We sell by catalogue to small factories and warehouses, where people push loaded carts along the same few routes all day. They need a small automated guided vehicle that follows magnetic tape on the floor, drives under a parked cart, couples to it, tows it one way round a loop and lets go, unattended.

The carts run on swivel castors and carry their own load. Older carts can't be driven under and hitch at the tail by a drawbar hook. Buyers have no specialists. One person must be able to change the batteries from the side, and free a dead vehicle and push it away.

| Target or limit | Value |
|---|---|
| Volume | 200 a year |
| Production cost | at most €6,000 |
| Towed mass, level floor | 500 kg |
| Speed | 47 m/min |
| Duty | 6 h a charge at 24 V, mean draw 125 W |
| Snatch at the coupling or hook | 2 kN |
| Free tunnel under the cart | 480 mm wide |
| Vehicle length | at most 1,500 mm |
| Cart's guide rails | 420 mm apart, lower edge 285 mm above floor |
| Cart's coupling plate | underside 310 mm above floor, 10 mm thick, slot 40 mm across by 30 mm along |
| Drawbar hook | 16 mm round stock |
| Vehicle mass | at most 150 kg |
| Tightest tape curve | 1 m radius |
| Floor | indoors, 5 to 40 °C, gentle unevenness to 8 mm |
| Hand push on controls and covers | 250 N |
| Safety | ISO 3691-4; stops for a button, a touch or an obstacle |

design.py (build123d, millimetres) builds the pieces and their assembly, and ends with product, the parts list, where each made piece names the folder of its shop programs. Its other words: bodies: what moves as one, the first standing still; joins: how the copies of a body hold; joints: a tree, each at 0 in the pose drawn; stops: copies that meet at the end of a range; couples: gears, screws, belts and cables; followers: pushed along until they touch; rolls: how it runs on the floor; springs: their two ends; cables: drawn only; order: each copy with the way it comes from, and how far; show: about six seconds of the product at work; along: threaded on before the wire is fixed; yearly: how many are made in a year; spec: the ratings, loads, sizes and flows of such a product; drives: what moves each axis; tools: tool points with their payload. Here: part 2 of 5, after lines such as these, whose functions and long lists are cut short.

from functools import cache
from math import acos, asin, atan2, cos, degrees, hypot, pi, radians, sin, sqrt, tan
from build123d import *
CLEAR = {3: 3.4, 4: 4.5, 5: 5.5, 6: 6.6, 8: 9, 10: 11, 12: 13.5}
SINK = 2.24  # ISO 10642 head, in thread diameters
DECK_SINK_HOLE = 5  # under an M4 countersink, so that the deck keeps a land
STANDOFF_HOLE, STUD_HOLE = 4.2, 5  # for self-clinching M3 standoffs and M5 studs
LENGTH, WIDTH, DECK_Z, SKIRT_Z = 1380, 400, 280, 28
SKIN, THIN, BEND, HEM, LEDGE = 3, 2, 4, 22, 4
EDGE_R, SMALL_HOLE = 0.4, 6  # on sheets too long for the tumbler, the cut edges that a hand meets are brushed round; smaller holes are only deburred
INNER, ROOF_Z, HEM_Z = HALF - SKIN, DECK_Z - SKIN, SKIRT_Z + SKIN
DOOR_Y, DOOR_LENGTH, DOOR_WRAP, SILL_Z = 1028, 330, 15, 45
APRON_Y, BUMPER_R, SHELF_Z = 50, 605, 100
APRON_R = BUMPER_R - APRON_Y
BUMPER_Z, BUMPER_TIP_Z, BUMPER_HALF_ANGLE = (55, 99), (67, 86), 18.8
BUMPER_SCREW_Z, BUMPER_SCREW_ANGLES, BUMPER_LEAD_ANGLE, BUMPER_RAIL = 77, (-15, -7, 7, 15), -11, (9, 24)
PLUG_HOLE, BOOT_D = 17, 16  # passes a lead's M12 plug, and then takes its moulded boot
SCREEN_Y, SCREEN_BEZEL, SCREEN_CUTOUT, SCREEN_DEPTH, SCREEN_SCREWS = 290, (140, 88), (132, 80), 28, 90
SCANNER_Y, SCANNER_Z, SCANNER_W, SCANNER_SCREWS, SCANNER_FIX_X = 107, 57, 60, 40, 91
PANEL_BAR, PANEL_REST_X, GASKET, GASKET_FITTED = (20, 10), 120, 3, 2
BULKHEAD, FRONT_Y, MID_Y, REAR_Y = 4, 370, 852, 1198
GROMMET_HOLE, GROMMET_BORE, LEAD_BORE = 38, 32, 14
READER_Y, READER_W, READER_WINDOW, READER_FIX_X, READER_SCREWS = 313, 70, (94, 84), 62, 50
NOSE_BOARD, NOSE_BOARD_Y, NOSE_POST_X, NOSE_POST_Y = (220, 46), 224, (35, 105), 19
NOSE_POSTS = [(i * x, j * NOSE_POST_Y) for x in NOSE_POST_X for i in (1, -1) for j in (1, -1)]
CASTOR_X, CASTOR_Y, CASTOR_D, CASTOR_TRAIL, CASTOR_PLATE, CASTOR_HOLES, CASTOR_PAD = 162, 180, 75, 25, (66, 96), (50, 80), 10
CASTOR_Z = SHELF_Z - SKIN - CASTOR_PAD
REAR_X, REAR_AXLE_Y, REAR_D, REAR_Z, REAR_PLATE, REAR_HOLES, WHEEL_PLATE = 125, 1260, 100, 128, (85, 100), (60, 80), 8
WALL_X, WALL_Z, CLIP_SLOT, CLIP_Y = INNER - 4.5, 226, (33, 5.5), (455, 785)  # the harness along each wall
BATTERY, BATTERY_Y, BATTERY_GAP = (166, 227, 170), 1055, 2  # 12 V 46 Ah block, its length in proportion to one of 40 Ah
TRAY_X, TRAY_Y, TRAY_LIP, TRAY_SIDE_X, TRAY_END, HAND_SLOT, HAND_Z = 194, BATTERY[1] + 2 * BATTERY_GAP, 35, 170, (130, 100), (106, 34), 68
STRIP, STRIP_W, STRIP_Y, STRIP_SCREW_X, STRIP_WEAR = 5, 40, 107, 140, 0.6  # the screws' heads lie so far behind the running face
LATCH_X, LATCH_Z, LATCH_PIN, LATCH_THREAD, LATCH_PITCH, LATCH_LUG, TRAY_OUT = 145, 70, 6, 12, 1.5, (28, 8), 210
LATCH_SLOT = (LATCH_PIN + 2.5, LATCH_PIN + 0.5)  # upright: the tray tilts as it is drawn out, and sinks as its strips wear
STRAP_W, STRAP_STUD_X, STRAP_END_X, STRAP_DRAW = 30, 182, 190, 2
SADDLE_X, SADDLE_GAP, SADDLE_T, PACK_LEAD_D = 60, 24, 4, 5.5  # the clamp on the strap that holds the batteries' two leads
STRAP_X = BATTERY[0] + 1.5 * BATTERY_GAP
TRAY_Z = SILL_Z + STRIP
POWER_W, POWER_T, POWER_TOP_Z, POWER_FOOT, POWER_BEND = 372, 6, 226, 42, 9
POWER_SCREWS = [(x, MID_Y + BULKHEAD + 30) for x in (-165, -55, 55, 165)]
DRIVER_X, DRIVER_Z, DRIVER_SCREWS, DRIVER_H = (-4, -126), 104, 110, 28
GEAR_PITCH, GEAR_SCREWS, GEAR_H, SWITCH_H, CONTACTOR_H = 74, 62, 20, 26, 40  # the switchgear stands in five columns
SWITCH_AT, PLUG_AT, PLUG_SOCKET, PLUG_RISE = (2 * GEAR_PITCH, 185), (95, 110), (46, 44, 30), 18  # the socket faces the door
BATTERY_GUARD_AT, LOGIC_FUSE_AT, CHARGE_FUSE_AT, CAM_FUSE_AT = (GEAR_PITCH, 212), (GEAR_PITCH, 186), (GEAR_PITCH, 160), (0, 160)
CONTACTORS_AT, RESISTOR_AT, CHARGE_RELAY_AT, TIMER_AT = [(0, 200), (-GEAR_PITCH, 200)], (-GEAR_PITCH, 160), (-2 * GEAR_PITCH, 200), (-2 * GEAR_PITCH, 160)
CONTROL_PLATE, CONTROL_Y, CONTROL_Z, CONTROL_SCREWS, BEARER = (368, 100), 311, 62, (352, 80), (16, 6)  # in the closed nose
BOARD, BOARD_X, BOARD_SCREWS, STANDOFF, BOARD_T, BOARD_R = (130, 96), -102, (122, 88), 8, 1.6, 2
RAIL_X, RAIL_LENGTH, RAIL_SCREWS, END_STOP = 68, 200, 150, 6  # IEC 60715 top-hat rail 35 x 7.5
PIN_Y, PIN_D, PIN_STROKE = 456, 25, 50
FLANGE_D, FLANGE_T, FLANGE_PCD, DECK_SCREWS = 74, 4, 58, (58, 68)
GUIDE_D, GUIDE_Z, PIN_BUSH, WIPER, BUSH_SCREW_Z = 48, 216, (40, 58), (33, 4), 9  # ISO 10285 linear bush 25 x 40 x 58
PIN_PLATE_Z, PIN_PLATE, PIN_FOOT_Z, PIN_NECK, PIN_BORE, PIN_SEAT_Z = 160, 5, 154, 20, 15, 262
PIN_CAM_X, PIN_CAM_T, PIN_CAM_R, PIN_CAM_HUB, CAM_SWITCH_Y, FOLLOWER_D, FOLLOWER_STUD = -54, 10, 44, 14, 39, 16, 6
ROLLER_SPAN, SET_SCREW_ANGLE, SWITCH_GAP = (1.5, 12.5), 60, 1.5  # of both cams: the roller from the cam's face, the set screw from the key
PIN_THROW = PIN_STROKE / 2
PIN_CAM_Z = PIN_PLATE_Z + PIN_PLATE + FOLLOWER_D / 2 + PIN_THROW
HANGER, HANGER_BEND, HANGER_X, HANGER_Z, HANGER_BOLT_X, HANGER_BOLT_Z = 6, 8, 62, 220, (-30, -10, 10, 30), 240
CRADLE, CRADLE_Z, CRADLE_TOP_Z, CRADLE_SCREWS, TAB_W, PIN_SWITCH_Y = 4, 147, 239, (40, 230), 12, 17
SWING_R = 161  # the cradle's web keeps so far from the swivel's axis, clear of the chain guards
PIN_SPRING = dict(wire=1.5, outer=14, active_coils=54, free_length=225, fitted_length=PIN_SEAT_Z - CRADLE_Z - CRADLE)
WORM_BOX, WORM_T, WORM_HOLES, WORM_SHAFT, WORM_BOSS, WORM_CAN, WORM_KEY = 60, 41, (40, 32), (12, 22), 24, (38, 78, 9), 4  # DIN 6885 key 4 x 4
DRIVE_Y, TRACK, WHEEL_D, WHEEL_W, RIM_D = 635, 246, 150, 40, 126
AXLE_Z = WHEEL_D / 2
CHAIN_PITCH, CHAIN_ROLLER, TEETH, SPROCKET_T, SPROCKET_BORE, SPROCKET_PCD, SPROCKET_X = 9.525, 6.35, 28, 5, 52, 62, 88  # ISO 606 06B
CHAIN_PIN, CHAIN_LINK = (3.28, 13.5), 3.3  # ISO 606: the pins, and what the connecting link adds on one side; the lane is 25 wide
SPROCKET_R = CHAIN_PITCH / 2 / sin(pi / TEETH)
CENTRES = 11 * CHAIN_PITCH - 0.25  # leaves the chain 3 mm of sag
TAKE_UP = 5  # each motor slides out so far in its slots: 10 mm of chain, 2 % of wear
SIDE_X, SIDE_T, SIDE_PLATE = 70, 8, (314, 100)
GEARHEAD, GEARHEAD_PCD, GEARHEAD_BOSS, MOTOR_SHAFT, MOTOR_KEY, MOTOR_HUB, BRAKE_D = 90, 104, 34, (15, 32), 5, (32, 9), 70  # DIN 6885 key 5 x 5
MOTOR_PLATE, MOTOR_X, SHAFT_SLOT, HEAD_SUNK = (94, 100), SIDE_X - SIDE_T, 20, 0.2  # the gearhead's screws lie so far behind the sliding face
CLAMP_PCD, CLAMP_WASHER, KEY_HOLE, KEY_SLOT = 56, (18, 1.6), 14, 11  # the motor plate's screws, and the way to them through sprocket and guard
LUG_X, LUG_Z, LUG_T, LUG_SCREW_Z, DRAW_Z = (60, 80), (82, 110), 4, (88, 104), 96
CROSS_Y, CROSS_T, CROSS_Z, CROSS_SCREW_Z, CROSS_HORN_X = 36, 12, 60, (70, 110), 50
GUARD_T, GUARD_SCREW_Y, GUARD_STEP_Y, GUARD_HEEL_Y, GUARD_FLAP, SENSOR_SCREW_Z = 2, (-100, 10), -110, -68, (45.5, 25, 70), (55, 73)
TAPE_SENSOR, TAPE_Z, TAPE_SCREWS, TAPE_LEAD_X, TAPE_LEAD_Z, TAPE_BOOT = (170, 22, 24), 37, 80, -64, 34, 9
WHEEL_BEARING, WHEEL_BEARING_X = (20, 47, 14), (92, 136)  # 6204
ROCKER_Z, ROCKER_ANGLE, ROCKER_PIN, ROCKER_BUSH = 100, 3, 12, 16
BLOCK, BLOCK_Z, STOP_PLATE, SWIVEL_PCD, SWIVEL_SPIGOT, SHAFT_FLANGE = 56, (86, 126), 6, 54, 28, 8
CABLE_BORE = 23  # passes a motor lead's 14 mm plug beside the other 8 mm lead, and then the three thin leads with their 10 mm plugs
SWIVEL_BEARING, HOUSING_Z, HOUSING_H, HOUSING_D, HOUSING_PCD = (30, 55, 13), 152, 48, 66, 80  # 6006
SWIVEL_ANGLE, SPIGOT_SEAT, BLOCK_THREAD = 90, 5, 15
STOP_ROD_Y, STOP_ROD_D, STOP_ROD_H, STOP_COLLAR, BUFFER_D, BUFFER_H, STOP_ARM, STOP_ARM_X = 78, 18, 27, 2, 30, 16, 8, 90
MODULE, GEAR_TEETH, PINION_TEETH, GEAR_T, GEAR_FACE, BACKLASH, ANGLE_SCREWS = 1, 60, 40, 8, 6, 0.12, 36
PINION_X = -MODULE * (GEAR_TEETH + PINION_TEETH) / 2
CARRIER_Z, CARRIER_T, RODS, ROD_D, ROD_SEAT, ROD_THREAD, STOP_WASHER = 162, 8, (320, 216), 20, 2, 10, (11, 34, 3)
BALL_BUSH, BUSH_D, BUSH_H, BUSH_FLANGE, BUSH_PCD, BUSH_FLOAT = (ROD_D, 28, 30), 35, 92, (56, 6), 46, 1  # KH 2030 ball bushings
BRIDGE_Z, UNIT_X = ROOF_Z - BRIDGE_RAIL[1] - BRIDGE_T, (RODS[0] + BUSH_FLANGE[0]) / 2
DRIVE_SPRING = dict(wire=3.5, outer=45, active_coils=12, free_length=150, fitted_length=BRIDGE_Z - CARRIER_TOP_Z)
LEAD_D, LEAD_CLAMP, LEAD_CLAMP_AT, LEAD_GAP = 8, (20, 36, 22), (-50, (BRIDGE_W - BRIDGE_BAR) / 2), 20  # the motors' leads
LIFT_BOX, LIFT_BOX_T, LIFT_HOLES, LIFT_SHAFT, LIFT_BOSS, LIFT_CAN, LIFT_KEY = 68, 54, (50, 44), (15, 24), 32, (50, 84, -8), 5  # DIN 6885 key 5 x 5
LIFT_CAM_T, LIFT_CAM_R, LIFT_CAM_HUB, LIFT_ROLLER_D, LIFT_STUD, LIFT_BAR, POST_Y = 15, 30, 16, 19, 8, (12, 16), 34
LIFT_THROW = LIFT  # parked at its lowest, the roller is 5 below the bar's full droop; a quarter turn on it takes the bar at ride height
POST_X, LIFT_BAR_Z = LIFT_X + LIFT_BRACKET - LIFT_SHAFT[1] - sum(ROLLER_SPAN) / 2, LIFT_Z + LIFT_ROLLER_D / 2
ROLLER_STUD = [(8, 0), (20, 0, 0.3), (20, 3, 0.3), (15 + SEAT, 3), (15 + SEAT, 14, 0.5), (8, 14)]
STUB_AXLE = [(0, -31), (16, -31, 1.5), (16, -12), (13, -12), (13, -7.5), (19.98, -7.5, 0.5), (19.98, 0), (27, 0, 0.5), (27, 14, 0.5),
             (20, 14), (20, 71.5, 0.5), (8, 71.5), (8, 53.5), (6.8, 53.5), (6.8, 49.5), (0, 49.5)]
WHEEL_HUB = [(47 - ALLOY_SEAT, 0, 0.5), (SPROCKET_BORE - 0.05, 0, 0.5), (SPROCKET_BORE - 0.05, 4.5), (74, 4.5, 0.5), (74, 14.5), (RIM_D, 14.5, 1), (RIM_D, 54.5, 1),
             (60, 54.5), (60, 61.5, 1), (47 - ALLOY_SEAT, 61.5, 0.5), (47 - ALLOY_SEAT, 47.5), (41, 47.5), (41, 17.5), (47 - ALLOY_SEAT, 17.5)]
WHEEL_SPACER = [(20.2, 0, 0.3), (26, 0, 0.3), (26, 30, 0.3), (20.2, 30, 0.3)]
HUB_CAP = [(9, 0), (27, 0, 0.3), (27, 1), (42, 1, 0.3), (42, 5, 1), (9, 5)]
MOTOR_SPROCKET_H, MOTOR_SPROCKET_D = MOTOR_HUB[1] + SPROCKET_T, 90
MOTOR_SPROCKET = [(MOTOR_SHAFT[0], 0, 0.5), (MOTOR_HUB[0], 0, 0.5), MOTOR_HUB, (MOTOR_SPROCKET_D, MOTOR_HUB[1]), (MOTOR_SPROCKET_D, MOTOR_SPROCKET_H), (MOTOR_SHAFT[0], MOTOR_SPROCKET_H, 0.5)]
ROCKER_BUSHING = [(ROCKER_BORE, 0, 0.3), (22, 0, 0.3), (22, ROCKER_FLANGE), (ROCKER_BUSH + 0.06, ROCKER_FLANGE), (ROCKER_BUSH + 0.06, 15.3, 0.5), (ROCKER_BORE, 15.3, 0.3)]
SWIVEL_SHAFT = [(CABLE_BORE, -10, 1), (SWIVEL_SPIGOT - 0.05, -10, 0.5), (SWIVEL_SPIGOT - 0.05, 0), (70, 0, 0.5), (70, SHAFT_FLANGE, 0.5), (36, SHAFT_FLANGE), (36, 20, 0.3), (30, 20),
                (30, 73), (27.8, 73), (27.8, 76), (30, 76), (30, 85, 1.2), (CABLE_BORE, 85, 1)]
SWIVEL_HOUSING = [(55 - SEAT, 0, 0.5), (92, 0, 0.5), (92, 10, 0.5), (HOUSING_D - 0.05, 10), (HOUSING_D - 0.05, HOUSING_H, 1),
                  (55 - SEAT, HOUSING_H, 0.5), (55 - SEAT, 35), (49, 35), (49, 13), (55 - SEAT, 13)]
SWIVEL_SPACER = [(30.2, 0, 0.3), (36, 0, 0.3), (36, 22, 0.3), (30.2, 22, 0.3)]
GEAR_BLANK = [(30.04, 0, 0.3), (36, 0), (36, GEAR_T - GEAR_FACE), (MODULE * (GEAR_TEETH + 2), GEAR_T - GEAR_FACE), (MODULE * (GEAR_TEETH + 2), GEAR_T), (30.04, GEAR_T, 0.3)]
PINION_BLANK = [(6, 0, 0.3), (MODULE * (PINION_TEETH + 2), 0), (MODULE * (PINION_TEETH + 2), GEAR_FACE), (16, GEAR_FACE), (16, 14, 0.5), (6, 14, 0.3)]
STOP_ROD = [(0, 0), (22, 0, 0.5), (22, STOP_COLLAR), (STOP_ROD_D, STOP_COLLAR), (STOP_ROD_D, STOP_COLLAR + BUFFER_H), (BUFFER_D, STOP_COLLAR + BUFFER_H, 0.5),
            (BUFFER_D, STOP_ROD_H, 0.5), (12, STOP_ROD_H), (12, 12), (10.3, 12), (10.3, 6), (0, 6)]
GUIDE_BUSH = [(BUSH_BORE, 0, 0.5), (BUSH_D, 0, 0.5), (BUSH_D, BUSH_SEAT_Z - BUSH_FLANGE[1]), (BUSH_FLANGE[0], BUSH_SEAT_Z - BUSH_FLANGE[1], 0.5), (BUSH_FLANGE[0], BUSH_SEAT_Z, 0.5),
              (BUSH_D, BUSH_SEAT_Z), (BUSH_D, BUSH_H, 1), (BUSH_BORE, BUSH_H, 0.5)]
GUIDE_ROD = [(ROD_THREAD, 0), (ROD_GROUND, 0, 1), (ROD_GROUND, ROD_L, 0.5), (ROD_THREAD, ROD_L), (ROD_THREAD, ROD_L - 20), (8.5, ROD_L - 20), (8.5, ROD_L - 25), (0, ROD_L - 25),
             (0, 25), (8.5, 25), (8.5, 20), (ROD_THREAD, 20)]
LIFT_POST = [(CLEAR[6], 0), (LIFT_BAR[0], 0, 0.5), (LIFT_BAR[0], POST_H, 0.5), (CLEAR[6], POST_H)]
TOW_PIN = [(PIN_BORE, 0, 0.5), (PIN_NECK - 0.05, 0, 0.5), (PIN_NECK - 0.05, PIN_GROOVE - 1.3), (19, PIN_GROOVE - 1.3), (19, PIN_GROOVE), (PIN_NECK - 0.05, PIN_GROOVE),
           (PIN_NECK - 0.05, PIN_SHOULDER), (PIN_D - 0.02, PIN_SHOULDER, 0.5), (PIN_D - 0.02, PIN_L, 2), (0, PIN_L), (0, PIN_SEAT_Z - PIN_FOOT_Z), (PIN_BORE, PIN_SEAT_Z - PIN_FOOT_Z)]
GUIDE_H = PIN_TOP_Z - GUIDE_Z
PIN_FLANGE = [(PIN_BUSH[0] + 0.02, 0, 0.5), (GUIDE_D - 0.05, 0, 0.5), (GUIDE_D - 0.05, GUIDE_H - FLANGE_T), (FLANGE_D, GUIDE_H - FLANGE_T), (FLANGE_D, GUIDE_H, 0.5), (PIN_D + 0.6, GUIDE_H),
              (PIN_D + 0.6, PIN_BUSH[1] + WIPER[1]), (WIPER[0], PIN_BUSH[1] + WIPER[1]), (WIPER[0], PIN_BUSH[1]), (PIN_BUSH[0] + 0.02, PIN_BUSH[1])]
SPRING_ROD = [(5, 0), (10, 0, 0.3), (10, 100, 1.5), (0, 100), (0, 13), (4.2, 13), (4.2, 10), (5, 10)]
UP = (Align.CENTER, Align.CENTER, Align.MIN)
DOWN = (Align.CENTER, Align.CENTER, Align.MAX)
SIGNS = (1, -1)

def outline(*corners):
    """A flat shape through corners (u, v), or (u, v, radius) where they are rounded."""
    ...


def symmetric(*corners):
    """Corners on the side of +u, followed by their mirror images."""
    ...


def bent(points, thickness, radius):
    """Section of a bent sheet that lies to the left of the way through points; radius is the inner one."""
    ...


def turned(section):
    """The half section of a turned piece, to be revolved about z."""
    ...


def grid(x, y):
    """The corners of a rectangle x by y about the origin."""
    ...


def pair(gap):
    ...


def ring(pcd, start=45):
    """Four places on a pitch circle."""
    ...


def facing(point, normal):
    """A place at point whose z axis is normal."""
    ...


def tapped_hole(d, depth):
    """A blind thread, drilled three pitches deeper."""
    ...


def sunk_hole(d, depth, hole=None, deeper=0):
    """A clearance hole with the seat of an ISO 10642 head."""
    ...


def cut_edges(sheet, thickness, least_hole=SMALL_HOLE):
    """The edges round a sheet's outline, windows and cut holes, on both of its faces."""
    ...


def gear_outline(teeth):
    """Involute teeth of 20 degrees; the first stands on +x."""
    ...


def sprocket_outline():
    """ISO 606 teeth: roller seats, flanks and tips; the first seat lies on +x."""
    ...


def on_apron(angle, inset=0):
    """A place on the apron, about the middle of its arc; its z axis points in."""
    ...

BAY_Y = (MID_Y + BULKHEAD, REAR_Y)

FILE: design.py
def make_roller_stud():
    """Carries the roller's 6202 bearing"""
    with BuildPart() as stud:
        revolve(turned(ROLLER_STUD), Axis.Z)
    return stud.part


# ---- Brackets and plates for the electrics


def make_scanner_bracket():
    top, side = SHELF_Z - SKIN - SCANNER_Z, SCANNER_W / 2 + 4
    with BuildPart() as bracket:
        section = bent(symmetric((-SCANNER_FIX_X - 9, top - THIN), (-side - THIN, top - THIN), (-side - THIN, -THIN)), THIN, BEND)
        extrude(Plane.XZ * section, amount=15, both=True)
        with Locations(pair(SCANNER_SCREWS)):
            Hole(CLEAR[4] / 2)
        with Locations(pair(2 * SCANNER_FIX_X)):
            Hole(CLEAR[3] / 2)
    return bracket.part


def make_screen_clamp():
    """Screwed to the screen's back, its legs bear on the panel and squeeze the gasket by a third."""
    side = SCREEN_CUTOUT[0] / 2 + 6
    with BuildPart() as clamp:
        extrude(Plane.XZ * bent(symmetric((-side, SCREEN_DEPTH - GASKET_FITTED - THIN), (-side, -THIN)), THIN, BEND), amount=12, both=True)
        with Locations(pair(SCREEN_SCREWS)):
            Hole(CLEAR[4] / 2)
    return clamp.part


def make_reader_plate():
    """Aluminium, to keep steel away from the reader's coil; it shuts the floor's window. The hole passes the reader's plug and takes its boot."""
    with BuildPart() as plate:
        with BuildSketch():
            RectangleRounded(2 * READER_FIX_X + 18, READER_WINDOW[1] + 12, 5)
        extrude(amount=SKIN)
        Hole(PLUG_HOLE / 2)
        with Locations(pair(READER_SCREWS)):
            Hole(CLEAR[4] / 2)
        with Locations(pair(2 * READER_FIX_X)):
            Hole(CLEAR[3] / 2)
    return plate.part


def make_power_plate():
    """Spreads the drivers' heat. It stands against the middle bulkhead on a foot that is screwed from under the floor."""
    with BuildPart() as plate:
        section = bent([(BAY_Y[0], POWER_TOP_Z), (BAY_Y[0], SILL_Z), (BAY_Y[0] + POWER_FOOT, SILL_Z)], POWER_T, POWER_BEND)
        extrude(Plane.YZ * section, amount=POWER_W / 2, both=True)
        with Locations([(x, y, SILL_Z + POWER_T) for x, y in POWER_SCREWS]):
            Hole(4 / 2, POWER_T)
        with Locations([facing((x, BAY_Y[0] + POWER_T, z), (0, 1, 0)) for x, z in GEAR_TAPS]):
            Hole(4 / 2, POWER_T)
    return plate.part


SWITCHGEAR = [BATTERY_GUARD_AT, LOGIC_FUSE_AT, CHARGE_FUSE_AT, CAM_FUSE_AT, SWITCH_AT, *CONTACTORS_AT, RESISTOR_AT, CHARGE_RELAY_AT, TIMER_AT]
GEAR_TAPS = [*[(x + s * DRIVER_SCREWS / 2, DRIVER_Z) for x in DRIVER_X for s in SIGNS], *[(x + s * GEAR_SCREWS / 2, z) for x, z in SWITCHGEAR for s in SIGNS],
             *[(PLUG_AT[0], PLUG_AT[1] + s * GEAR_SCREWS / 2) for s in SIGNS]]


def make_control_plate():
    with BuildPart() as plate:
        with BuildSketch():
            RectangleRounded(*CONTROL_PLATE, 5)
        extrude(amount=THIN)
        with Locations(grid(*CONTROL_SCREWS)):
            Hole(CLEAR[5] / 2)
        with Locations([(BOARD_X + x, y) for x, y in grid(*BOARD_SCREWS)]):
            Hole(STANDOFF_HOLE / 2)
        with Locations([(RAIL_X + x, y) for x, y in pair(RAIL_SCREWS)]):
            Hole(CLEAR[4] / 2)
    return plate.part


def circuit_board(size, holes):
    with BuildPart() as board:
        with BuildSketch():
            RectangleRounded(*size, BOARD_R)
        extrude(amount=BOARD_T)
        with Locations(holes):
            Hole(3.2 / 2)
    return board.part


def make_control_board():
    return circuit_board(BOARD, grid(*BOARD_SCREWS))


def make_nose_board():
    """Everything in the nose plugs into it: signals in the front row, the stop circuit and the brakes in the rear one."""
    return circuit_board(NOSE_BOARD, NOSE_POSTS)


def make_battery_tray():
    """A handle at each end and tapered corners. The plunger drops into one slot when it is home, and into the other when it is drawn out."""
    side, flat = TRAY_Y / 2 + THIN, TRAY_Y / 2 - THIN
    with BuildPart() as tray:
        extrude(Plane.YZ * bent(symmetric((-side, TRAY_LIP), (-side, 0)), THIN, THIN), amount=TRAY_SIDE_X, both=True)
        extrude(Plane.XZ * bent(symmetric((-TRAY_X, TRAY_END[1]), (-TRAY_X, 0)), THIN, THIN), amount=TRAY_END[0] / 2, both=True)
        fillet(tray.edges().filter_by(Axis.X).group_by(Axis.Z)[-1], 10)
        corner = [(TRAY_SIDE_X, flat - 2), (TRAY_X - 7, TRAY_END[0] / 2)]
        extrude(outline(*symmetric(*[(x, -y) for x, y in corner], *corner[::-1])), amount=THIN)
        with BuildSketch(Plane.YZ):
            with Locations((0, HAND_Z)):
                RectangleRounded(*HAND_SLOT, 8)
        extrude(amount=TRAY_X, both=True, mode=Mode.SUBTRACT)
        with Locations(pair(2 * STRAP_STUD_X)):
            Hole(STUD_HOLE / 2)
        with Locations(grid(2 * STRIP_SCREW_X, 2 * STRIP_Y)):
            Hole(3 / 2)
        with BuildSketch(Plane.XZ.offset(side)):
            with Locations([(LATCH_X - out, LATCH_Z - TRAY_Z) for out in (0, TRAY_OUT)]):
                SlotOverall(*LATCH_SLOT, rotation=90)
        extrude(amount=-THIN, mode=Mode.SUBTRACT)
    return tray.part


def make_battery_strap():
    """Its feet stand off the tray, so that the nuts draw it down on both batteries; the stud on top takes the leads' saddle."""
    with BuildPart() as strap:
        extrude(Plane.XZ * bent(symmetric((-STRAP_END_X, STRAP_DRAW), (-STRAP_X, STRAP_DRAW), (-STRAP_X, BATTERY[2])), THIN, THIN), amount=STRAP_W / 2, both=True)
        with Locations(pair(2 * STRAP_STUD_X)):
            Hole(CLEAR[6] / 2)
        with Locations((SADDLE_X, 0)):
            Hole(STUD_HOLE / 2)
    return strap.part


def make_slide_strip():
    """Runner under the tray; its outer edge runs under the keeper."""
    nose = [(TRAY_SIDE_X - 20, STRIP_W / 2, 5), (TRAY_SIDE_X, STRIP_W / 2 - 10, 3)]
    with BuildPart() as strip:
        extrude(outline(*symmetric(*[(x, -y, r) for x, y, r in nose], *nose[::-1])), amount=-STRIP)
        with Locations(pair(2 * STRIP_SCREW_X)):
            sunk_hole(3, STRIP, deeper=STRIP_WEAR)
    return strip.part




def make_tow_pin():
    """Hollow, for its spring; the groove takes a DIN 471 circlip 20."""
    with BuildPart() as pin:
        revolve(turned(TOW_PIN), Axis.Z)
    return pin.part


def make_pin_flange():
    """Holds the linear bush and the wiper, flush with the deck."""
    with BuildPart() as flange:
        revolve(turned(PIN_FLANGE), Axis.Z)
        with Locations([(x, y, GUIDE_H) for x, y in ring(FLANGE_PCD, 0)]):
            sunk_hole(5, FLANGE_T)
        with Locations(facing((GUIDE_D / 2, 0, BUSH_SCREW_Z), (1, 0, 0))):  # a set screw keeps the bush in
            Hole(4 / 2, GUIDE_D / 4)
    return flange.part


def make_pin_hanger():
    """Upper half of the pin's frame; its front leg is bolted to the bulkhead."""
    front, tongue = FRONT_Y + BULKHEAD - PIN_Y, HANGER_X - HANGER - HANGER_BEND - HANGER
    with BuildPart() as hanger:
        section = bent(symmetric((HANGER_X, HANGER_Z), (HANGER_X, ROOF_Z)), HANGER, HANGER_BEND)
        extrude(Plane.XZ * section, amount=CRADLE_SCREWS[0] + 10, both=True)
        leg = bent([(-CRADLE_SCREWS[0], ROOF_Z), (front, ROOF_Z), (front, HANGER_BOLT_Z - 15)], HANGER, HANGER_BEND)
        extrude(Plane.YZ * leg, amount=tongue, both=True)
        with Locations((0, 0, ROOF_Z)):
            Hole((GUIDE_D + 0.2) / 2, HANGER)
            with Locations(ring(FLANGE_PCD, 0)):
                Hole(5 / 2, HANGER)
            with Locations(grid(*DECK_SCREWS)):
                Hole(4 / 2, HANGER)
        with Locations([facing((x, front, HANGER_BOLT_Z), (0, -1, 0)) for x in HANGER_BOLT_X]):
            Hole(6 / 2, HANGER)
        with Locations([facing((0, s * CRADLE_SCREWS[0], CRADLE_SCREWS[1]), (1, 0, 0)) for s in SIGNS]):
            Hole(6 / 2)
    return hanger.part


PIN_SWITCH_Z = [PIN_PLATE_Z + PIN_PLATE / 2 + rise for rise in (0, PIN_STROKE)]


def make_pin_cradle():
    """Lower half of the frame: motor and cam switch on one leg, slot and pin switches on the other, spring on the web."""
    side, reach = HANGER_X + CRADLE, CRADLE_SCREWS[0] + 10
    with BuildPart() as cradle:
        extrude(Plane.XZ * bent(symmetric((-side, CRADLE_TOP_Z), (-side, CRADLE_Z)), CRADLE, BEND), amount=reach, both=True)
        clear = outline((-reach, CRADLE_Z), (25, CRADLE_Z), (25, PIN_PLATE_Z + 4), (reach, PIN_CAM_Z), (reach, CRADLE_TOP_Z, 5), (-reach, CRADLE_TOP_Z, 5))
        extrude(Plane.YZ * clear, amount=side, both=True, mode=Mode.INTERSECT)  # the drive wheels swing past behind
        with Locations((0, DRIVE_Y - PIN_Y, CRADLE_Z)):
            Cylinder(SWING_R, CRADLE, align=UP, mode=Mode.SUBTRACT)
        with Locations((side, 0, CRADLE_Z)):
            Box(2 * (CRADLE + BEND + 4), TAB_W + 0.6, CRADLE_TOP_Z - CRADLE_Z, align=UP, mode=Mode.SUBTRACT)
        with Locations(facing((0, 0, CRADLE_Z), (0, 0, -1))):
            sunk_hole(5, CRADLE)
        with Locations([facing((0, s * CRADLE_SCREWS[0], CRADLE_SCREWS[1]), (1, 0, 0)) for s in SIGNS]):
            Hole(CLEAR[6] / 2)
        with Locations([facing((side, PIN_SWITCH_Y, z), (1, 0, 0)) for z in PIN_SWITCH_Z]):
            Hole(8 / 2, CRADLE)
        with Locations(Plane.YZ.offset(-side) * Pos(0, PIN_CAM_Z)):
            Hole((WORM_BOSS + 0.3) / 2, CRADLE)
            with Locations(grid(*WORM_HOLES)):
                Hole(4 / 2, CRADLE)
            with Locations((-CAM_SWITCH_Y, 0)):
                Hole(8 / 2, CRADLE)
    return cradle.part


def make_pin_plate():
    """The cam's roller runs on its wide end; the other has the tab and the switches' flag."""
    pad, run, flag, tip = PIN_CAM_X + PIN_CAM_T + 1.5, PIN_THROW + 6, HANGER_X - 3.5, HANGER_X + CRADLE + 4
    with BuildPart() as plate:
        extrude(outline((pad, -run, 3), (-28, -run, 3), (0, -20, 5), (flag - 10, -TAB_W / 2, 5), (tip, -TAB_W / 2, 2), (tip, TAB_W / 2, 2), (flag, TAB_W / 2),
                        (flag, PIN_SWITCH_Y + 6, 2), (0, PIN_SWITCH_Y + 6, 5), (-28, run, 3), (pad, run, 3)), amount=PIN_PLATE)
        Hole(PIN_NECK / 2)
    return plate.part


WORM_KEYWAY, LIFT_KEYWAY = WORM_SHAFT[0] / 2 + 1.8, LIFT_SHAFT[0] / 2 + 2.3


def set_screw_place(side, radius, thickness):
    """Where a cam's set screw lies, to one side of the key; z points out."""
    return Rot(0, 0, side * SET_SCREW_ANGLE) * facing((radius, 0, thickness / 2), (1, 0, 0))


def crank(radius, hub, thickness, bore, key, keyway, throw, stud, side):
    """A half disc with the roller's thread on -x. Its two straight edges pass a switch at the two dead centres."""
    with BuildPart() as cam:
        with BuildSketch() as disc:
            Circle(radius)
            Rectangle(radius, 2 * radius, align=(Align.MAX, Align.CENTER), mode=Mode.INTERSECT)
            Circle(hub)
            fillet(disc.vertices().filter_by_position(Axis.X, -1, 1), 2)
        extrude(amount=thickness)
        Hole(bore / 2)
        Box(keyway, key, thickness, align=(Align.MIN, Align.CENTER, Align.MIN), mode=Mode.SUBTRACT)
        with Locations((-throw, 0)):
            Hole(stud / 2)
        with Locations(set_screw_place(side, hub, thickness)):
            Hole(4 / 2, hub)
    return cam.part


def make_pin_cam():
    """Crank whose roller presses the pin down."""
    return crank(PIN_CAM_R, PIN_CAM_HUB, PIN_CAM_T, WORM_SHAFT[0], WORM_KEY, WORM_KEYWAY, PIN_THROW, FOLLOWER_STUD, -1)


def make_spring_rod():
    """Keeps the pin's spring straight."""
    with BuildPart() as rod:
        revolve(turned(SPRING_ROD), Axis.Z)
    return rod.part


def coil(outer, wire, fitted_length, **_):
    with BuildPart() as spring:
        Cylinder(outer / 2, fitted_length, align=UP)
        Hole(outer / 2 - wire)
    return spring.part


def make_pin_spring():
    """56 N with the pin down, 31 N with it up: 612 and 344 MPa in the coils, a safety of 1.3 for millions of strokes."""
    return coil(**PIN_SPRING)


# ---- Drive unit


def make_drive_spring():
    """109 N at ride height: with the drive's own weight the tyres carry 700 N, and 630 N at full droop. The front castors keep 170 N, and 40 N under the full pull."""
    return coil(**DRIVE_SPRING)


CROSS_DOWEL_Z = sum(CROSS_SCREW_Z) / 2
DRAW_SCREW, LUG_SCREWS = (MOTOR_X + SIDE_T / 2, DRAW_Z), [(SIDE_X + SIDE_T / 2, z) for z in LUG_SCREW_Z]


def make_side_plate(brushed=True):
    """Axle in the middle, slots for the motor plate at one end, a window for the other motor's brake at the other."""
    with BuildPart() as plate:
        with BuildSketch():
            RectangleRounded(*SIDE_PLATE, 4)
        extrude(amount=-SIDE_T)
        Hole(WHEEL_BEARING[0] / 2)
        with BuildSketch():
            with Locations((CENTRES + TAKE_UP / 2, 0)):
                SlotCenterToCenter(TAKE_UP, BRAKE_D + 2)
            with Locations((-CENTRES - TAKE_UP / 2, 0)):
                SlotCenterToCenter(TAKE_UP, SHAFT_SLOT)
                with Locations(ring(CLAMP_PCD)):
                    SlotCenterToCenter(TAKE_UP, CLEAR[6])
        extrude(amount=-SIDE_T, mode=Mode.SUBTRACT)
        with Locations([(s * CROSS_Y, z - AXLE_Z) for s in SIGNS for z in CROSS_SCREW_Z]):
            sunk_hole(6, SIDE_T)
        with Locations([(s * CROSS_Y, CROSS_DOWEL_Z - AXLE_Z) for s in SIGNS]):
            Hole(6 / 2)
        with Locations([facing((y, SIDE_PLATE[1] / 2, -SIDE_T / 2), (0, 1, 0)) for y in GUARD_SCREW_Y]):
            tapped_hole(4, 8)
        with Locations([facing((s * SIDE_PLATE[0] / 2, z - AXLE_Z, -SIDE_T / 2), (s, 0, 0)) for s in SIGNS for z in SENSOR_SCREW_Z]):
            tapped_hole(4, 6.5)
        with Locations([facing((-SIDE_PLATE[0] / 2, z - AXLE_Z, -SIDE_T / 2), (-1, 0, 0)) for z in LUG_SCREW_Z]):
            tapped_hole(4, 7)
        if brushed:
            fillet(cut_edges(plate.part, SIDE_T, BRAKE_D), EDGE_R)  # its round holes are drilled and reamed afterwards
    return plate.part


def make_motor_plate():
    """Stays on the gearhead, and slides with it behind the side plate.

    To set the chain: turn the wheel until the sprocket's holes stand before the four clamp screws, slacken these, draw the plate out with the screw in the lug, and tighten them.
    """
    with BuildPart() as plate:
        with BuildSketch():
            RectangleRounded(*MOTOR_PLATE, 4)
        extrude(amount=SIDE_T)
        Hole((GEARHEAD_BOSS + 0.3) / 2)
        with Locations([(x, y, SIDE_T) for x, y in ring(GEARHEAD_PCD)]):
            sunk_hole(8, SIDE_T, deeper=HEAD_SUNK)
        with Locations(ring(CLAMP_PCD)):
            Hole(6 / 2)
        with Locations(facing((-MOTOR_PLATE[0] / 2, DRAW_Z - AXLE_Z, SIDE_T / 2), (-1, 0, 0))):
            tapped_hole(4, 17)
    return plate.part


def make_tension_lug():
    """On the side plate's end; the screw through it draws the motor plate out against the chain."""
    with BuildPart() as lug:
        extrude(outline(*[(LUG_X[i], LUG_Z[j], 2) for i, j in ((0, 0), (1, 0), (1, 1), (0, 1))]), amount=LUG_T)
        with Locations([DRAW_SCREW, *LUG_SCREWS]):
            Hole(CLEAR[4] / 2)
    return lug.part


def make_cross_plate():
    """Carries a rocker bush; its horns meet the stop plate at the rocker's full angle."""
    tilt = radians(ROCKER_ANGLE)
    horn = (BLOCK_Z[1] - ROCKER_Z - CROSS_HORN_X * sin(tilt)) / cos(tilt)
    with BuildPart() as plate:
        extrude(outline(*symmetric((SIDE_X, CROSS_Z - ROCKER_Z), (SIDE_X, horn - 4), (CROSS_HORN_X, horn))), amount=CROSS_T / 2, both=True)
        Hole(ROCKER_BUSH / 2)
        with Locations([facing((s * SIDE_X, z - ROCKER_Z, 0), (s, 0, 0)) for s in SIGNS for z in CROSS_SCREW_Z]):
            tapped_hole(6, 14)
        with Locations([facing((s * SIDE_X, CROSS_DOWEL_Z - ROCKER_Z, 0), (s, 0, 0)) for s in SIGNS]):
            Hole(6 / 2, 12)
            with Locations((0, 0, -12)):  # the drill's point
                Cone(0, 2.9, 1.7, align=DOWN, mode=Mode.SUBTRACT)
    return plate.part


def make_stub_axle():
    with BuildPart() as axle:
        revolve(turned(STUB_AXLE), Axis.Z)
    return axle.part


def make_wheel_hub():
    with BuildPart() as hub:
        revolve(turned(WHEEL_HUB), Axis.Z)
        with Locations([facing((x, y, SPROCKET_T - 0.5), (0, 0, -1)) for x, y in ring(SPROCKET_PCD)]):
            tapped_hole(5, 13)
    return hub.part


def make_wheel_spacer():
    with BuildPart() as spacer:
        revolve(turned(WHEEL_SPACER), Axis.Z)
    return spacer.part


def make_hub_cap():
    with BuildPart() as cap:
        revolve(turned(HUB_CAP), Axis.Z)
    return cap.part


def make_sprocket():
    with BuildPart() as sprocket:
        extrude(sprocket_outline(), amount=SPROCKET_T, dir=(0, 0, 1))
        Hole(SPROCKET_BORE / 2)
        with Locations(ring(SPROCKET_PCD)):
            Hole(CLEAR[5] / 2)
    return sprocket.part


MOTOR_KEYWAY = MOTOR_SHAFT[0] / 2 + 2.3


def make_motor_sprocket():
    """Keyed to the gearhead's shaft; a key reaches the motor plate's screws through its four holes."""
    with BuildPart() as sprocket:
        revolve(turned(MOTOR_SPROCKET), Axis.Z)
        extrude(sprocket_outline(), amount=MOTOR_SPROCKET_H, dir=(0, 0, 1), mode=Mode.INTERSECT)
        Box(MOTOR_KEYWAY, MOTOR_KEY, MOTOR_SPROCKET_H, align=(Align.MIN, Align.CENTER, Align.MIN), mode=Mode.SUBTRACT)
        with Locations(ring(CLAMP_PCD)):
            Hole(KEY_HOLE / 2)
        with Locations(facing((0, MOTOR_HUB[0] / 2, MOTOR_HUB[1] / 2), (0, 1, 0))):
            Hole(5 / 2, MOTOR_HUB[0] / 2)
    return sprocket.part


GUARD_X = TRACK / 2 - WHEEL_W / 2


def make_chain_guard():
    """Covers the chain's top run and the motor's sprocket; its flap slopes down to pass under the guide rods and the pin's cradle, and closes the end.

    The slots in its side pass a key to the motor plate's screws, but no finger.
    """
    top, front, back = SIDE_PLATE[1] / 2, -SIDE_PLATE[0] / 2, -WHEEL_D / 2 - 6
    with BuildPart() as guard:
        section = bent([(GUARD_X + 2, 2 - top), (GUARD_X + 2, top + GUARD_T), (SIDE_X, top + GUARD_T)], GUARD_T, GUARD_T)
        extrude(Plane.XZ.offset(-front) * section, amount=front - GUARD_HEEL_Y)
        side = outline((GUARD_STEP_Y, top + GUARD_T), (GUARD_STEP_Y, top - 7, 3), (front, top - 18, 20), (front, 2 - top, 25), (back, 2 - top, 5), (back, 18),
                       (GUARD_HEEL_Y, top - 7), (GUARD_HEEL_Y, top + GUARD_T))
        extrude(Plane.YZ * side, amount=WIDTH, mode=Mode.INTERSECT)
        extrude(Pos(0, 0, top) * outline((SIDE_X, back), (GUARD_X - 3, back), (GUARD_X - 3, 40, 5), (SIDE_X, 40, 2)), amount=GUARD_T)
        knee, (length, angle, drop) = Vector(GUARD_STEP_Y - 3 - TAKE_UP, top + GUARD_T), GUARD_FLAP
        tip = knee - Vector(length, 0).rotate(Axis.Z, angle)
        flap = bent([(GUARD_STEP_Y + 5, knee.Y), (knee.X, knee.Y), (tip.X, tip.Y), (tip.X, tip.Y - drop)], GUARD_T, GUARD_T)
        extrude(Plane.YZ.offset(SPROCKET_X - 5) * flap, amount=GUARD_X - SPROCKET_X + 2)
        with BuildSketch(Plane.YZ.offset(GUARD_X)):
            for y, z in ring(CLAMP_PCD):
                with Locations((y - CENTRES - TAKE_UP / 2 * (y < 0), z)):  # the pair beside the tyre runs out as notches
                    SlotCenterToCenter(TAKE_UP * (1 if y < 0 else 2), KEY_SLOT)
        extrude(amount=GUARD_T, mode=Mode.SUBTRACT)
        with Locations([(SIDE_X + SIDE_T / 2, y, top) for y in GUARD_SCREW_Y]):
            Hole(CLEAR[4] / 2, 2 * GUARD_T)
    return guard.part

def make_sensor_plate():
    """Aluminium, to keep steel away from the tape sensor."""
    half = SIDE_X + SIDE_T + 3
    with BuildPart() as plate:
        extrude(outline(*symmetric((half, TAPE_Z - TAPE_SENSOR[2] / 2, 3), (half, SENSOR_SCREW_Z[1] + 8, 3))), amount=SKIN)
        with Locations([(s * (SIDE_X + SIDE_T / 2), z, SKIN) for s in SIGNS for z in SENSOR_SCREW_Z]):
            sunk_hole(4, SKIN, DECK_SINK_HOLE)
        with Locations([(x, TAPE_Z) for x, _ in pair(TAPE_SCREWS)]):
            Hole(CLEAR[4] / 2)
        with BuildSketch():  # an open notch: the lead is laid in with its plug on
            with Locations((TAPE_LEAD_X, TAPE_LEAD_Z - TAPE_SENSOR[2] / 2)):
                SlotCenterToCenter(TAPE_SENSOR[2], TAPE_BOOT + 1, rotation=90)
        extrude(amount=SKIN, mode=Mode.SUBTRACT)
    return plate.part


def make_rocker_bush():
    with BuildPart() as bush:
        revolve(turned(ROCKER_BUSHING), Axis.Z)
    return bush.part


def make_swivel_block():
    """Takes both rocker pins; the cables drop through its middle."""
    with BuildPart() as block:
        with BuildSketch():
            RectangleRounded(BLOCK, BLOCK, 3)
        extrude(amount=BLOCK_Z[0] - BLOCK_Z[1])
        Hole(CABLE_BORE / 2)
        Hole(SWIVEL_SPIGOT / 2, SPIGOT_SEAT)
        with Locations(ring(SWIVEL_PCD)):
            tapped_hole(6, BLOCK_THREAD)
        with Locations(facing((0, 0, ROCKER_Z - BLOCK_Z[1]), (0, 1, 0))):
            Hole(10 / 2)
    return block.part


def make_stop_plate():
    """The horns of both cross plates stop against its underside."""
    with BuildPart() as plate:
        with BuildSketch():
            RectangleRounded(2 * CROSS_HORN_X + 10, 2 * CROSS_Y + CROSS_T, 4)
        extrude(amount=STOP_PLATE)
        Hole((SWIVEL_SPIGOT + 0.3) / 2)
        with Locations(ring(SWIVEL_PCD)):
            Hole(CLEAR[6] / 2)
    return plate.part


def make_stop_arm():
    """Its shoulders meet the buffer at full lock, 18 under the stop rod's seat, with 660 N from the wheels."""
    with BuildPart() as arm:
        extrude(outline(*symmetric((20, -44, 20), (STOP_ARM_X, -BUFFER_D / 2 - 12, 4), (STOP_ARM_X, -BUFFER_D / 2, 3))), amount=STOP_ARM)
        Cylinder(SWIVEL_PCD / 2 + 11, STOP_ARM, align=UP)
        Hole(36.3 / 2)
        with Locations([(x, y, STOP_ARM) for x, y in ring(SWIVEL_PCD)]):
            sunk_hole(6, STOP_ARM)
    return arm.part


def make_swivel_shaft():
    """Hollow, for the cables; M30 x 1.5 for a KMK 6 locknut."""
    with BuildPart() as shaft:
        revolve(turned(SWIVEL_SHAFT), Axis.Z)
        with Locations(ring(SWIVEL_PCD)):
            Hole(CLEAR[6] / 2)
    return shaft.part


def make_swivel_housing():
    with BuildPart() as housing:
        revolve(turned(SWIVEL_HOUSING), Axis.Z)
        with Locations(ring(HOUSING_PCD)):
            Hole(6 / 2)
    return housing.part


def make_swivel_spacer():
    with BuildPart() as spacer:
        revolve(turned(SWIVEL_SPACER), Axis.Z)
    return spacer.part


def make_swivel_gear():
    with BuildPart() as gear:
        revolve(turned(GEAR_BLANK), Axis.Z)
        extrude(gear_outline(GEAR_TEETH), amount=GEAR_T, mode=Mode.INTERSECT)
    return gear.part


def make_sensor_pinion():
    with BuildPart() as pinion:
        revolve(turned(PINION_BLANK), Axis.Z)
        extrude(gear_outline(PINION_TEETH), amount=14, mode=Mode.INTERSECT)
        with Locations(facing((-8, 0, 10), (-1, 0, 0))):
            Hole(3 / 2, 8)
    return pinion.part


def make_stop_rod():
    with BuildPart() as rod:
        revolve(turned(STOP_ROD), Axis.Z)
    return rod.part


def make_floating_plate():
    """Carries the swivel. The guide bushes have play in it, and are tightened once they run on their rods."""
    x, y, radius = UNIT_X, (RODS[1] + BUSH_FLANGE[0]) / 2, BUSH_FLANGE[0] / 2 - 2
    arm = [(x - 45, y, 20), (x, y, radius), (x, y - 48, 20), (85, 28, 20)]
    with BuildPart() as plate:
        extrude(outline(*symmetric((35, -62, 20), *[(u, -v, r) for u, v, r in arm], *arm[::-1], (55, 78, 15), (18, STOP_ROD_Y + 20, 15))), amount=CARRIER_T)
        Hole((HOUSING_D + 0.2) / 2)
        with Locations(grid(*RODS)):
            Hole((BUSH_D + BUSH_FLOAT) / 2)
            with Locations(ring(BUSH_PCD)):
                Hole(5 / 2)
        with Locations(ring(HOUSING_PCD)):
            Hole(CLEAR[6] / 2)
        with Locations((0, STOP_ROD_Y)):
            Hole(CLEAR[12] / 2)
        with Locations([(POST_X, s * POST_Y) for s in SIGNS]):
            Hole(6 / 2)
        with Locations([(PINION_X, s * ANGLE_SCREWS / 2) for s in SIGNS]):
            Hole(3 / 2)
    return plate.part


def make_guide_bush():
    """Holds two ball bushings 60 apart, guides the spring, and stops the travel with its ends. A pull of 430 N puts 410 N on a bushing."""
    with BuildPart() as bush:
        revolve(turned(GUIDE_BUSH), Axis.Z)
        with Locations(ring(BUSH_PCD)):
            Hole(CLEAR[5] / 2)
    return bush.part


def make_guide_rod():
    """Hardened and ground shafting, faced and tapped at both ends."""
    with BuildPart() as rod:
        revolve(turned(GUIDE_ROD), Axis.Z)
    return rod.part


def make_lift_post():
    with BuildPart() as post:
        revolve(turned(LIFT_POST), Axis.Z)
    return post.part


def make_lift_bar():
    """The lift cam's roller picks the drive up by this bar."""
    with BuildPart() as bar:
        Box(LIFT_BAR[0], 2 * POST_Y + 16, LIFT_BAR[1], align=UP)
        with Locations([(0, s * POST_Y) for s in SIGNS]):
            Hole(CLEAR[6] / 2)
    return bar.part


def make_lift_cam():
    """Crank whose roller lifts the drive; its rim clears the floating plate by 7 at the upper stop."""
    return crank(LIFT_CAM_R, LIFT_CAM_HUB, LIFT_CAM_T, LIFT_SHAFT[0], LIFT_KEY, LIFT_KEYWAY, LIFT_THROW, LIFT_STUD, 1)


# ---- Bought: standard parts

KEY_AF = {3: 2.5, 4: 3, 5: 4, 6: 5, 8: 6, 10: 8, 12: 10}
CAP_HEAD = {3: 5.5, 4: 7, 5: 8.5, 6: 10, 8: 13, 12: 18}
BUTTON_HEAD = {3: 5.7, 4: 7.6, 5: 9.5, 6: 10.5, 8: 14, 10: 17.5}


@cache
def make_screw(standard, d, length):
    """ISO 4762 cap, ISO 7380 button, ISO 10642 countersunk or ISO 4026 set screw."""
    if standard == 4762:
        head = [(d, 0), (CAP_HEAD[d], 0), (CAP_HEAD[d], d, d / 10)]
    elif standard == 7380:
        head = [(d, 0), (BUTTON_HEAD[d], 0), (BUTTON_HEAD[d], 0.1 * d), (0.85 * BUTTON_HEAD[d], 0.3 * d), (0.8 * d, 0.55 * d)]
    elif standard == 10642:
        head = [(d, (1 - SINK) * d / 2), (SINK * d, 0)]
    else:
        head = [(d, 0)]
    top = head[-1][1]
    with BuildPart() as screw:
        revolve(turned([(0, -length), (d, -length, 0.1 * d), *head, (0, top)]), Axis.Z)
        with BuildSketch(Plane.XY.offset(top)):
            RegularPolygon(KEY_AF[d] / 2 * {4762: 1, 4026: 0.6}.get(standard, 0.8), 6, major_radius=False)
        extrude(amount=-0.4 * d, mode=Mode.SUBTRACT)
    return screw.part


@cache
def make_ring(bore, outside, height):
    """A washer, bush, sleeve or bearing ring."""
    with BuildPart() as part:
        Cylinder(outside / 2, height, align=UP)
        if bore:
            Hole(bore / 2)
    return part.part


def make_inner_ring(bore, outside, width):
    return make_ring(bore, bore + 0.32 * (outside - bore), width)


def make_outer_ring(bore, outside, width):
    return make_ring(bore + 0.32 * (outside - bore) + 0.6, outside, width)


def make_nut(d, flats, height, collar=0):
    with BuildPart() as nut:
        with BuildSketch():
            RegularPolygon(flats / 2, 6, major_radius=False)
        extrude(amount=height)
        if collar:
            Cylinder(0.45 * flats, height + collar, align=UP)
        Hole(d / 2)
    return nut.part


def make_washer_screw():
    """ISO 10644: an M6 x 16 cap screw with a large captive washer, whose face is z = 0."""
    with BuildPart() as screw:
        Cylinder(CLAMP_WASHER[0] / 2, CLAMP_WASHER[1], align=UP)
        with Locations((0, 0, CLAMP_WASHER[1])):
            add(make_screw(4762, 6, 16))
    return screw.part


def make_locknut():
    """KMK 6, M30 x 1.5, with a locking insert."""
    with BuildPart() as nut:
        revolve(turned([(30, 0), (38, 0), (45, 2), (45, 9), (30, 9)]), Axis.Z)
        with PolarLocations(45 / 2, 4):
            Box(4, 5, 18, mode=Mode.SUBTRACT)
    return nut.part


def make_circlip():
    """DIN 471 20 x 1.2."""
    with BuildPart() as clip:
        with BuildSketch():
            with Locations((0, 0.5)):
                Circle(11.7)
            with Locations((3, -11.3), (-3, -11.3)):
                Circle(2.2)
                Circle(1, mode=Mode.SUBTRACT)
            Circle(19 / 2, mode=Mode.SUBTRACT)
            Rectangle(1.8, 15, align=(Align.CENTER, Align.MAX), mode=Mode.SUBTRACT)
        extrude(amount=1.2)
    return clip.part


def make_shoulder_screw():
    """ISO 7379 12 x 16, M10."""
    with BuildPart() as screw:
        revolve(turned([(0, -32), (10, -32, 1), (10, -16), (ROCKER_PIN - 0.04, -16), (ROCKER_PIN - 0.04, 0), (18, 0), (18, 9, 0.8), (0, 9)]), Axis.Z)
        with BuildSketch(Plane.XY.offset(9)):
            RegularPolygon(3, 6, major_radius=False)
        extrude(amount=-5, mode=Mode.SUBTRACT)
    return screw.part


def make_cam_follower(d, stud, length):
    """Needle roller on a short stud, drawn as one piece"""
    near, far = ROLLER_SPAN
    with BuildPart() as follower:
        revolve(turned([(0, -length), (stud, -length, 0.5), (stud, 0), (stud + 5, 0), (stud + 5, near), (d, near, 0.3), (d, far, 0.3), (0, far)]), Axis.Z)
    return follower.part


@cache
def make_grommet(sheet, hole=GROMMET_HOLE, bore=GROMMET_BORE):
    with BuildPart() as grommet:
        lip = hole + 4
        revolve(turned([(bore, -2, 0.8), (lip, -2, 1), (lip, 0), (hole, 0), (hole, sheet), (lip, sheet), (lip, sheet + 2, 1), (bore, sheet + 2, 0.8)]), Axis.Z)
    return grommet.part


def make_cable_clip():
    """Stuck to the wall at z = 0; the harness runs along x."""
    with BuildPart() as clip:
        Box(20, CLIP_SLOT[0] + 11, 1.5, align=UP)
        Box(10, CLIP_SLOT[0] + 4, INNER - WALL_X + 4.5, align=UP)
        with BuildSketch(Plane.YZ):
            with Locations((0, INNER - WALL_X)):
                RectangleRounded(*CLIP_SLOT, 1)
        extrude(amount=10, both=True, mode=Mode.SUBTRACT)
    return clip.part


def make_lead_clamp():
    """Twin clamp whose halves one screw draws onto both motor leads, drawn as one piece"""
    with BuildPart() as clamp:
        Box(*LEAD_CLAMP, align=DOWN)
        Hole(5 / 2)
        with Locations([facing((0, y, -LEAD_CLAMP[2] / 2), (1, 0, 0)) for y, _ in pair(LEAD_GAP)]):
            Hole(LEAD_D / 2)
    return clamp.part


def make_lead_saddle():
    """Twin saddle that one nut draws onto the batteries' leads, drawn as one piece"""
    with BuildPart() as saddle:
        with BuildSketch(Plane.XZ):
            Rectangle(SADDLE_GAP, SADDLE_T, align=(Align.CENTER, Align.MIN))
            with Locations([(x, SADDLE_T) for x, _ in pair(SADDLE_GAP)]):
                RectangleRounded(PACK_LEAD_D + 4, 2 * SADDLE_T, 0.5)
                Circle(PACK_LEAD_D / 2, mode=Mode.SUBTRACT)
        extrude(amount=8, both=True)
        Hole(CLEAR[5] / 2)
    return saddle.part


def make_lead_bush():
    """Slit, so that it is pushed into the swivel shaft's mouth after the leads are threaded."""
    with BuildPart() as bush:
        revolve(turned([(CABLE_BORE - 2, -12), (CABLE_BORE + 0.05, -12, 0.4), (CABLE_BORE + 0.05, 0), (29, 0), (29, 3, 0.5), (CABLE_BORE - 2, 3, 2.5)]), Axis.Z)
    return bush.part


def make_tray_latch():
    """Index plunger; its body ends at z = 0, and the knob draws the sprung pin back and parks it there. Drawn as one piece"""
    lug = LATCH_LUG[1]
    with BuildPart() as latch:
        revolve(turned([(0, -5), (LATCH_PIN, -5, 0.5), (LATCH_PIN, 0), (LATCH_THREAD, 0, 0.5), (LATCH_THREAD, lug + 14), (24, lug + 22), (24, lug + 28, 2), (0, lug + 28)]), Axis.Z)
        with BuildSketch(Plane.XY.offset(lug)):
            RegularPolygon(7, 6, major_radius=False)
        extrude(amount=6)
    return latch.part


def make_tray_grip():
    """Edge trim on the top of a hand slot, which lies at z = 0."""
    with BuildPart() as grip:
        extrude(Plane.XZ * outline(*symmetric((2.5, -5, 2.4), (2.5, 9, 0.7), (THIN / 2, 9), (THIN / 2, 0))), amount=HAND_SLOT[0] / 2 - 9, both=True)
    return grip.part


def make_terminal_boot():
    """Pushed over a battery's minus post and the lug on it."""
    with BuildPart() as boot:
        revolve(turned([(15.5, 0), (21, 0), (21, 8, 2), (8, 8), (8, 5.5), (15.5, 5.5)]), Axis.Z)
    return boot.part


def make_chain():
    """06B-1, 50 links, drawn as its two rows of plates, the rollers and pins of its free runs, and the connecting link with its clip outward"""
    with BuildPart() as chain:
        with BuildSketch(Plane.XY.offset(-3.2), Plane.XY.offset(SPROCKET_T + 0.2)):
            with Locations((-CENTRES / 2, 0)):
                SlotCenterToCenter(CENTRES, 2 * SPROCKET_R + 8.2)
                SlotCenterToCenter(CENTRES, 2 * SPROCKET_R - 8.2, mode=Mode.SUBTRACT)
        extrude(amount=3)
        with Locations([(-k * CHAIN_PITCH, s * SPROCKET_R, SPROCKET_T / 2) for k in range(3, 9) for s in SIGNS]):
            Cylinder(CHAIN_ROLLER / 2, SPROCKET_T + 0.4)
            Cylinder(CHAIN_PIN[0] / 2, CHAIN_PIN[1])
        with BuildSketch(Plane.XY.offset((SPROCKET_T + CHAIN_PIN[1]) / 2)):
            with Locations((-7.5 * CHAIN_PITCH, -SPROCKET_R)):
                SlotCenterToCenter(CHAIN_PITCH, CHAIN_ROLLER)
        extrude(amount=CHAIN_LINK)
    return chain.part


def make_tyre():
    """Polyurethane tread on the hub's rim."""
    bore = RIM_D + 0.05
    with BuildPart() as tyre:
        revolve(turned([(bore, 0), (WHEEL_D, 0, 3), (WHEEL_D, WHEEL_W, 3), (bore, WHEEL_W)]), Axis.Z)
    return tyre.part


# ---- Bought: castors

CASTOR_W, REAR_W, FORK_T = 30, 36, 3


def fork_legs(wheel_w, axle, top, crown):
    """Two legs from the crown at z = top down to the axle at (y, z), and the axle bolt."""
    y, z = axle
    leg = outline((crown[0], top), (crown[0], top - 10, 6), (y - 9, z - 8, 7), (y + 9, z - 8, 7), (crown[1], top))
    for x in (wheel_w / 2 + 1, -wheel_w / 2 - 1 - FORK_T):
        extrude(Plane.YZ.offset(x) * leg, amount=FORK_T)
    with Locations((0, y, z)):
        Cylinder(4, wheel_w + 4, rotation=(0, 90, 0))
    for s in SIGNS:
        extrude(Plane.YZ.offset(s * (wheel_w / 2 + 1 + FORK_T)) * Pos(y, z) * outline(*[(7 * cos(k * pi / 3), 7 * sin(k * pi / 3)) for k in range(6)]), amount=4 * s)


def make_castor_plate():
    with BuildPart() as plate:
        with BuildSketch():
            RectangleRounded(*CASTOR_PLATE, 7)
        extrude(amount=-3)
        Cylinder(29, 5, align=DOWN)
        Cylinder(6, 8, align=DOWN)
        with Locations(grid(*CASTOR_HOLES)):
            Hole(CLEAR[8] / 2)
    return plate.part


def make_castor_fork():
    with BuildPart() as fork:
        revolve(turned([(12.1, -10), (58, -10, 1.5), (58, -5.1), (12.1, -5.1)]), Axis.Z)
        fork_legs(CASTOR_W, (CASTOR_TRAIL, CASTOR_D / 2 - CASTOR_Z), -9, (-21, 21))
    return fork.part


def make_rear_fork():
    with BuildPart() as fork:
        with BuildSketch():
            RectangleRounded(*REAR_PLATE, 8)
        extrude(amount=-4)
        with Locations(grid(*REAR_HOLES)):
            Hole(CLEAR[8] / 2)
        fork_legs(REAR_W, (0, REAR_D / 2 - REAR_Z), -4, (-30, 30))
    return fork.part


def make_castor_wheel(d, width):
    half = width / 2
    with BuildPart() as wheel:
        side = [(8.1, half + 0.8), (22, half + 0.8), (26, half - 5), (d - 24, half - 5), (d - 20, half), (d, half, 3)]
        revolve(turned([*[(c[0], -c[1], *c[2:]) for c in side], *side[::-1]]), Axis.Z)
    return wheel.part


# ---- Bought: motors

PLUG_Y, PLUG_Z, MOTOR_PLUG_X, BRAKE_PLUG_X = CENTRES - GEARHEAD / 2 - 8, 46, -4.3, -40  # a motor's two sockets: their mouths before the axle, their height, and off the centre line
MOTOR_L, LEVER_PIVOT, LEVER_HUB, LEVER_HUB_H = 162, 10, 20, 11
RELEASE_SWITCH, RELEASE_SWITCH_X, PLUNGER, PLUNGER_TRAVEL = (16, 24, 10), -21, (4, 14), 2
PLUNGER_PLACE = facing((PLUNGER_TRAVEL - LEVER_HUB / 2, 0, -MOTOR_L - RELEASE_SWITCH[2] / 2), (-1, 0, 0))


def make_drive_motor():
    """Gearhead, brushless motor, brake and the switch beside its lever; the mounting face is z = 0. Brake and switch have a socket of their own."""
    with BuildPart() as motor:
        for z, length, corner in ((0, 60, 5), (-60, 60, 16)):
            with BuildSketch(Plane.XY.offset(z)):
                RectangleRounded(GEARHEAD, GEARHEAD, corner)
            extrude(amount=-length)
        revolve(turned([(0, -MOTOR_L), (BRAKE_D, -MOTOR_L, 3), (BRAKE_D, -100), (GEARHEAD_BOSS, -100), (GEARHEAD_BOSS, 3), (0, 3)]), Axis.Z)
        for x, d in ((MOTOR_PLUG_X, 14), (BRAKE_PLUG_X, 10)):
            with Locations((GEARHEAD / 2, PLUG_Z - AXLE_Z, x - MOTOR_X)):
                Cylinder(d / 2, 16, rotation=(0, 90, 0))
        with Locations((RELEASE_SWITCH_X, 0, -MOTOR_L)):
            Box(*RELEASE_SWITCH, align=DOWN)
        with Locations(PLUNGER_PLACE):
            Cylinder(PLUNGER[0] / 2 + 0.05, PLUNGER[1] + PLUNGER_TRAVEL + 1, align=UP, mode=Mode.SUBTRACT)
        Hole(MOTOR_SHAFT[0] / 2 + 0.05, 20)
        with Locations(ring(GEARHEAD_PCD)):
            Hole(8 / 2, 16)
        with Locations((0, 0, -MOTOR_L)):
            Hole(LEVER_PIVOT / 2 + 0.05, LEVER_PIVOT)
    return motor.part


def make_brake_lever():
    """The brake's hand release, reached through the side arch. A quarter turn frees the wheel, and it stays there;
    as the hub's flat turns away, the hub presses the release switch open, so that the stop circuit can't be reset until the brake is back on."""
    with BuildPart() as lever:
        with Locations((0, 0, -MOTOR_L - 0.1)):
            Cylinder(LEVER_HUB / 2, LEVER_HUB_H, align=DOWN)
            with Locations((PLUNGER_TRAVEL - LEVER_HUB / 2, 0)):
                Box(LEVER_HUB, LEVER_HUB, LEVER_HUB_H, align=(Align.MAX, Align.CENTER, Align.MAX), mode=Mode.SUBTRACT)
            Cylinder(LEVER_PIVOT / 2, LEVER_PIVOT, align=UP)
        with BuildSketch(Plane.XY.offset(-MOTOR_L - 0.1 - LEVER_HUB_H)):
            SlotOverall(48, 8, rotation=90)
            Circle(7)
        extrude(amount=-6)
    return lever.part


def make_release_plunger():
    """Sprung out against the lever's hub; pressed in, it forces two contacts open."""
    with BuildPart() as plunger:
        revolve(turned([(0, 0), (PLUNGER[0], 0, 1), PLUNGER, (0, PLUNGER[1])]), Axis.Z)
    return plunger.part


def make_motor_shaft(d, length, key, key_length):
    """A gearmotor's output shaft, with its key on +x."""
    with BuildPart() as shaft:
        revolve(turned([(0, -19.9), (d, -19.9), (d, length, 0.5), (0, length)]), Axis.Z)
        with Locations((0, 0, length - 1)):
            Box(d / 2 + 0.4 * key, key, key_length, align=(Align.MIN, Align.CENTER, Align.MAX))
    return shaft.part


def make_worm_motor(box, thickness, boss, shaft, can, holes, hole, depth):
    """The mounting face is z = 0; can is the motor's diameter, length and offset. The worm's shaft ends in an 8 mm hexagon, to wind it by hand."""
    with BuildPart() as motor:
        with BuildSketch():
            RectangleRounded(box, box, 7)
        extrude(amount=-thickness)
        Cylinder(boss / 2, 3, align=UP)
        tail = Plane((box / 2 + can[1], can[2], -thickness / 2), z_dir=(1, 0, 0))
        with Locations(tail):
            Cylinder(can[0] / 2, can[1] + 8, align=DOWN)
        with BuildSketch(tail):
            RegularPolygon(4, 6, major_radius=False)
        extrude(amount=10)
        Hole(shaft[0] / 2 + 0.05, 20)
        with Locations(grid(*holes)):
            Hole(hole / 2, depth)
    return motor.part


# ---- Bought: what the nose shows


def bumper_sweep(section):
    """Revolves a section, given as (distance before the apron, z), over the bumper's arc."""
    face = Plane.YZ * outline(*[(-APRON_R - c[0], *c[1:]) for c in section])
    return Solid.revolve(face.rotate(Axis.Z, -BUMPER_HALF_ANGLE), 2 * BUMPER_HALF_ANGLE, Axis.Z)


RAIL_SECTION = [(out * BUMPER_RAIL[0], BUMPER_SCREW_Z + s * BUMPER_RAIL[1] / 2) for out, s in ((0, -1), (1, -1), (1, 1), (0, 1))]
BUMPER_SCREWS = [on_apron(a, 1 - BUMPER_RAIL[0]) * Rot(180, 0, 0) for a in BUMPER_SCREW_ANGLES]


def make_bumper():
    """Rubber switch edge with closed ends and a boot on its lead; it is pushed onto its rail once that is screwed on."""
    (low, high), (tip_low, tip_high) = BUMPER_Z, BUMPER_TIP_Z
    with BuildPart() as bumper:
        add(bumper_sweep([(0, low), (16, low, 10), (30, tip_low - 3, 20), (APRON_Y, tip_low, 4),
                          (APRON_Y, tip_high, 4), (30, tip_high + 3, 20), (16, high, 10), (0, high), *RAIL_SECTION[::-1]]))
        with Locations(on_apron(BUMPER_LEAD_ANGLE, 2 * SKIN)):
            Cylinder(BOOT_D / 2, BUMPER_RAIL[0] + 3 * SKIN, align=DOWN)
    return bumper.part


def make_bumper_rail():
    with BuildPart() as rail:
        add(bumper_sweep(RAIL_SECTION))
        with Locations(BUMPER_SCREWS):
            sunk_hole(5, 2 * BUMPER_RAIL[0])
        with Locations(on_apron(BUMPER_LEAD_ANGLE)):
            Hole(PLUG_HOLE / 2, 2 * BUMPER_RAIL[0])
    return rail.part
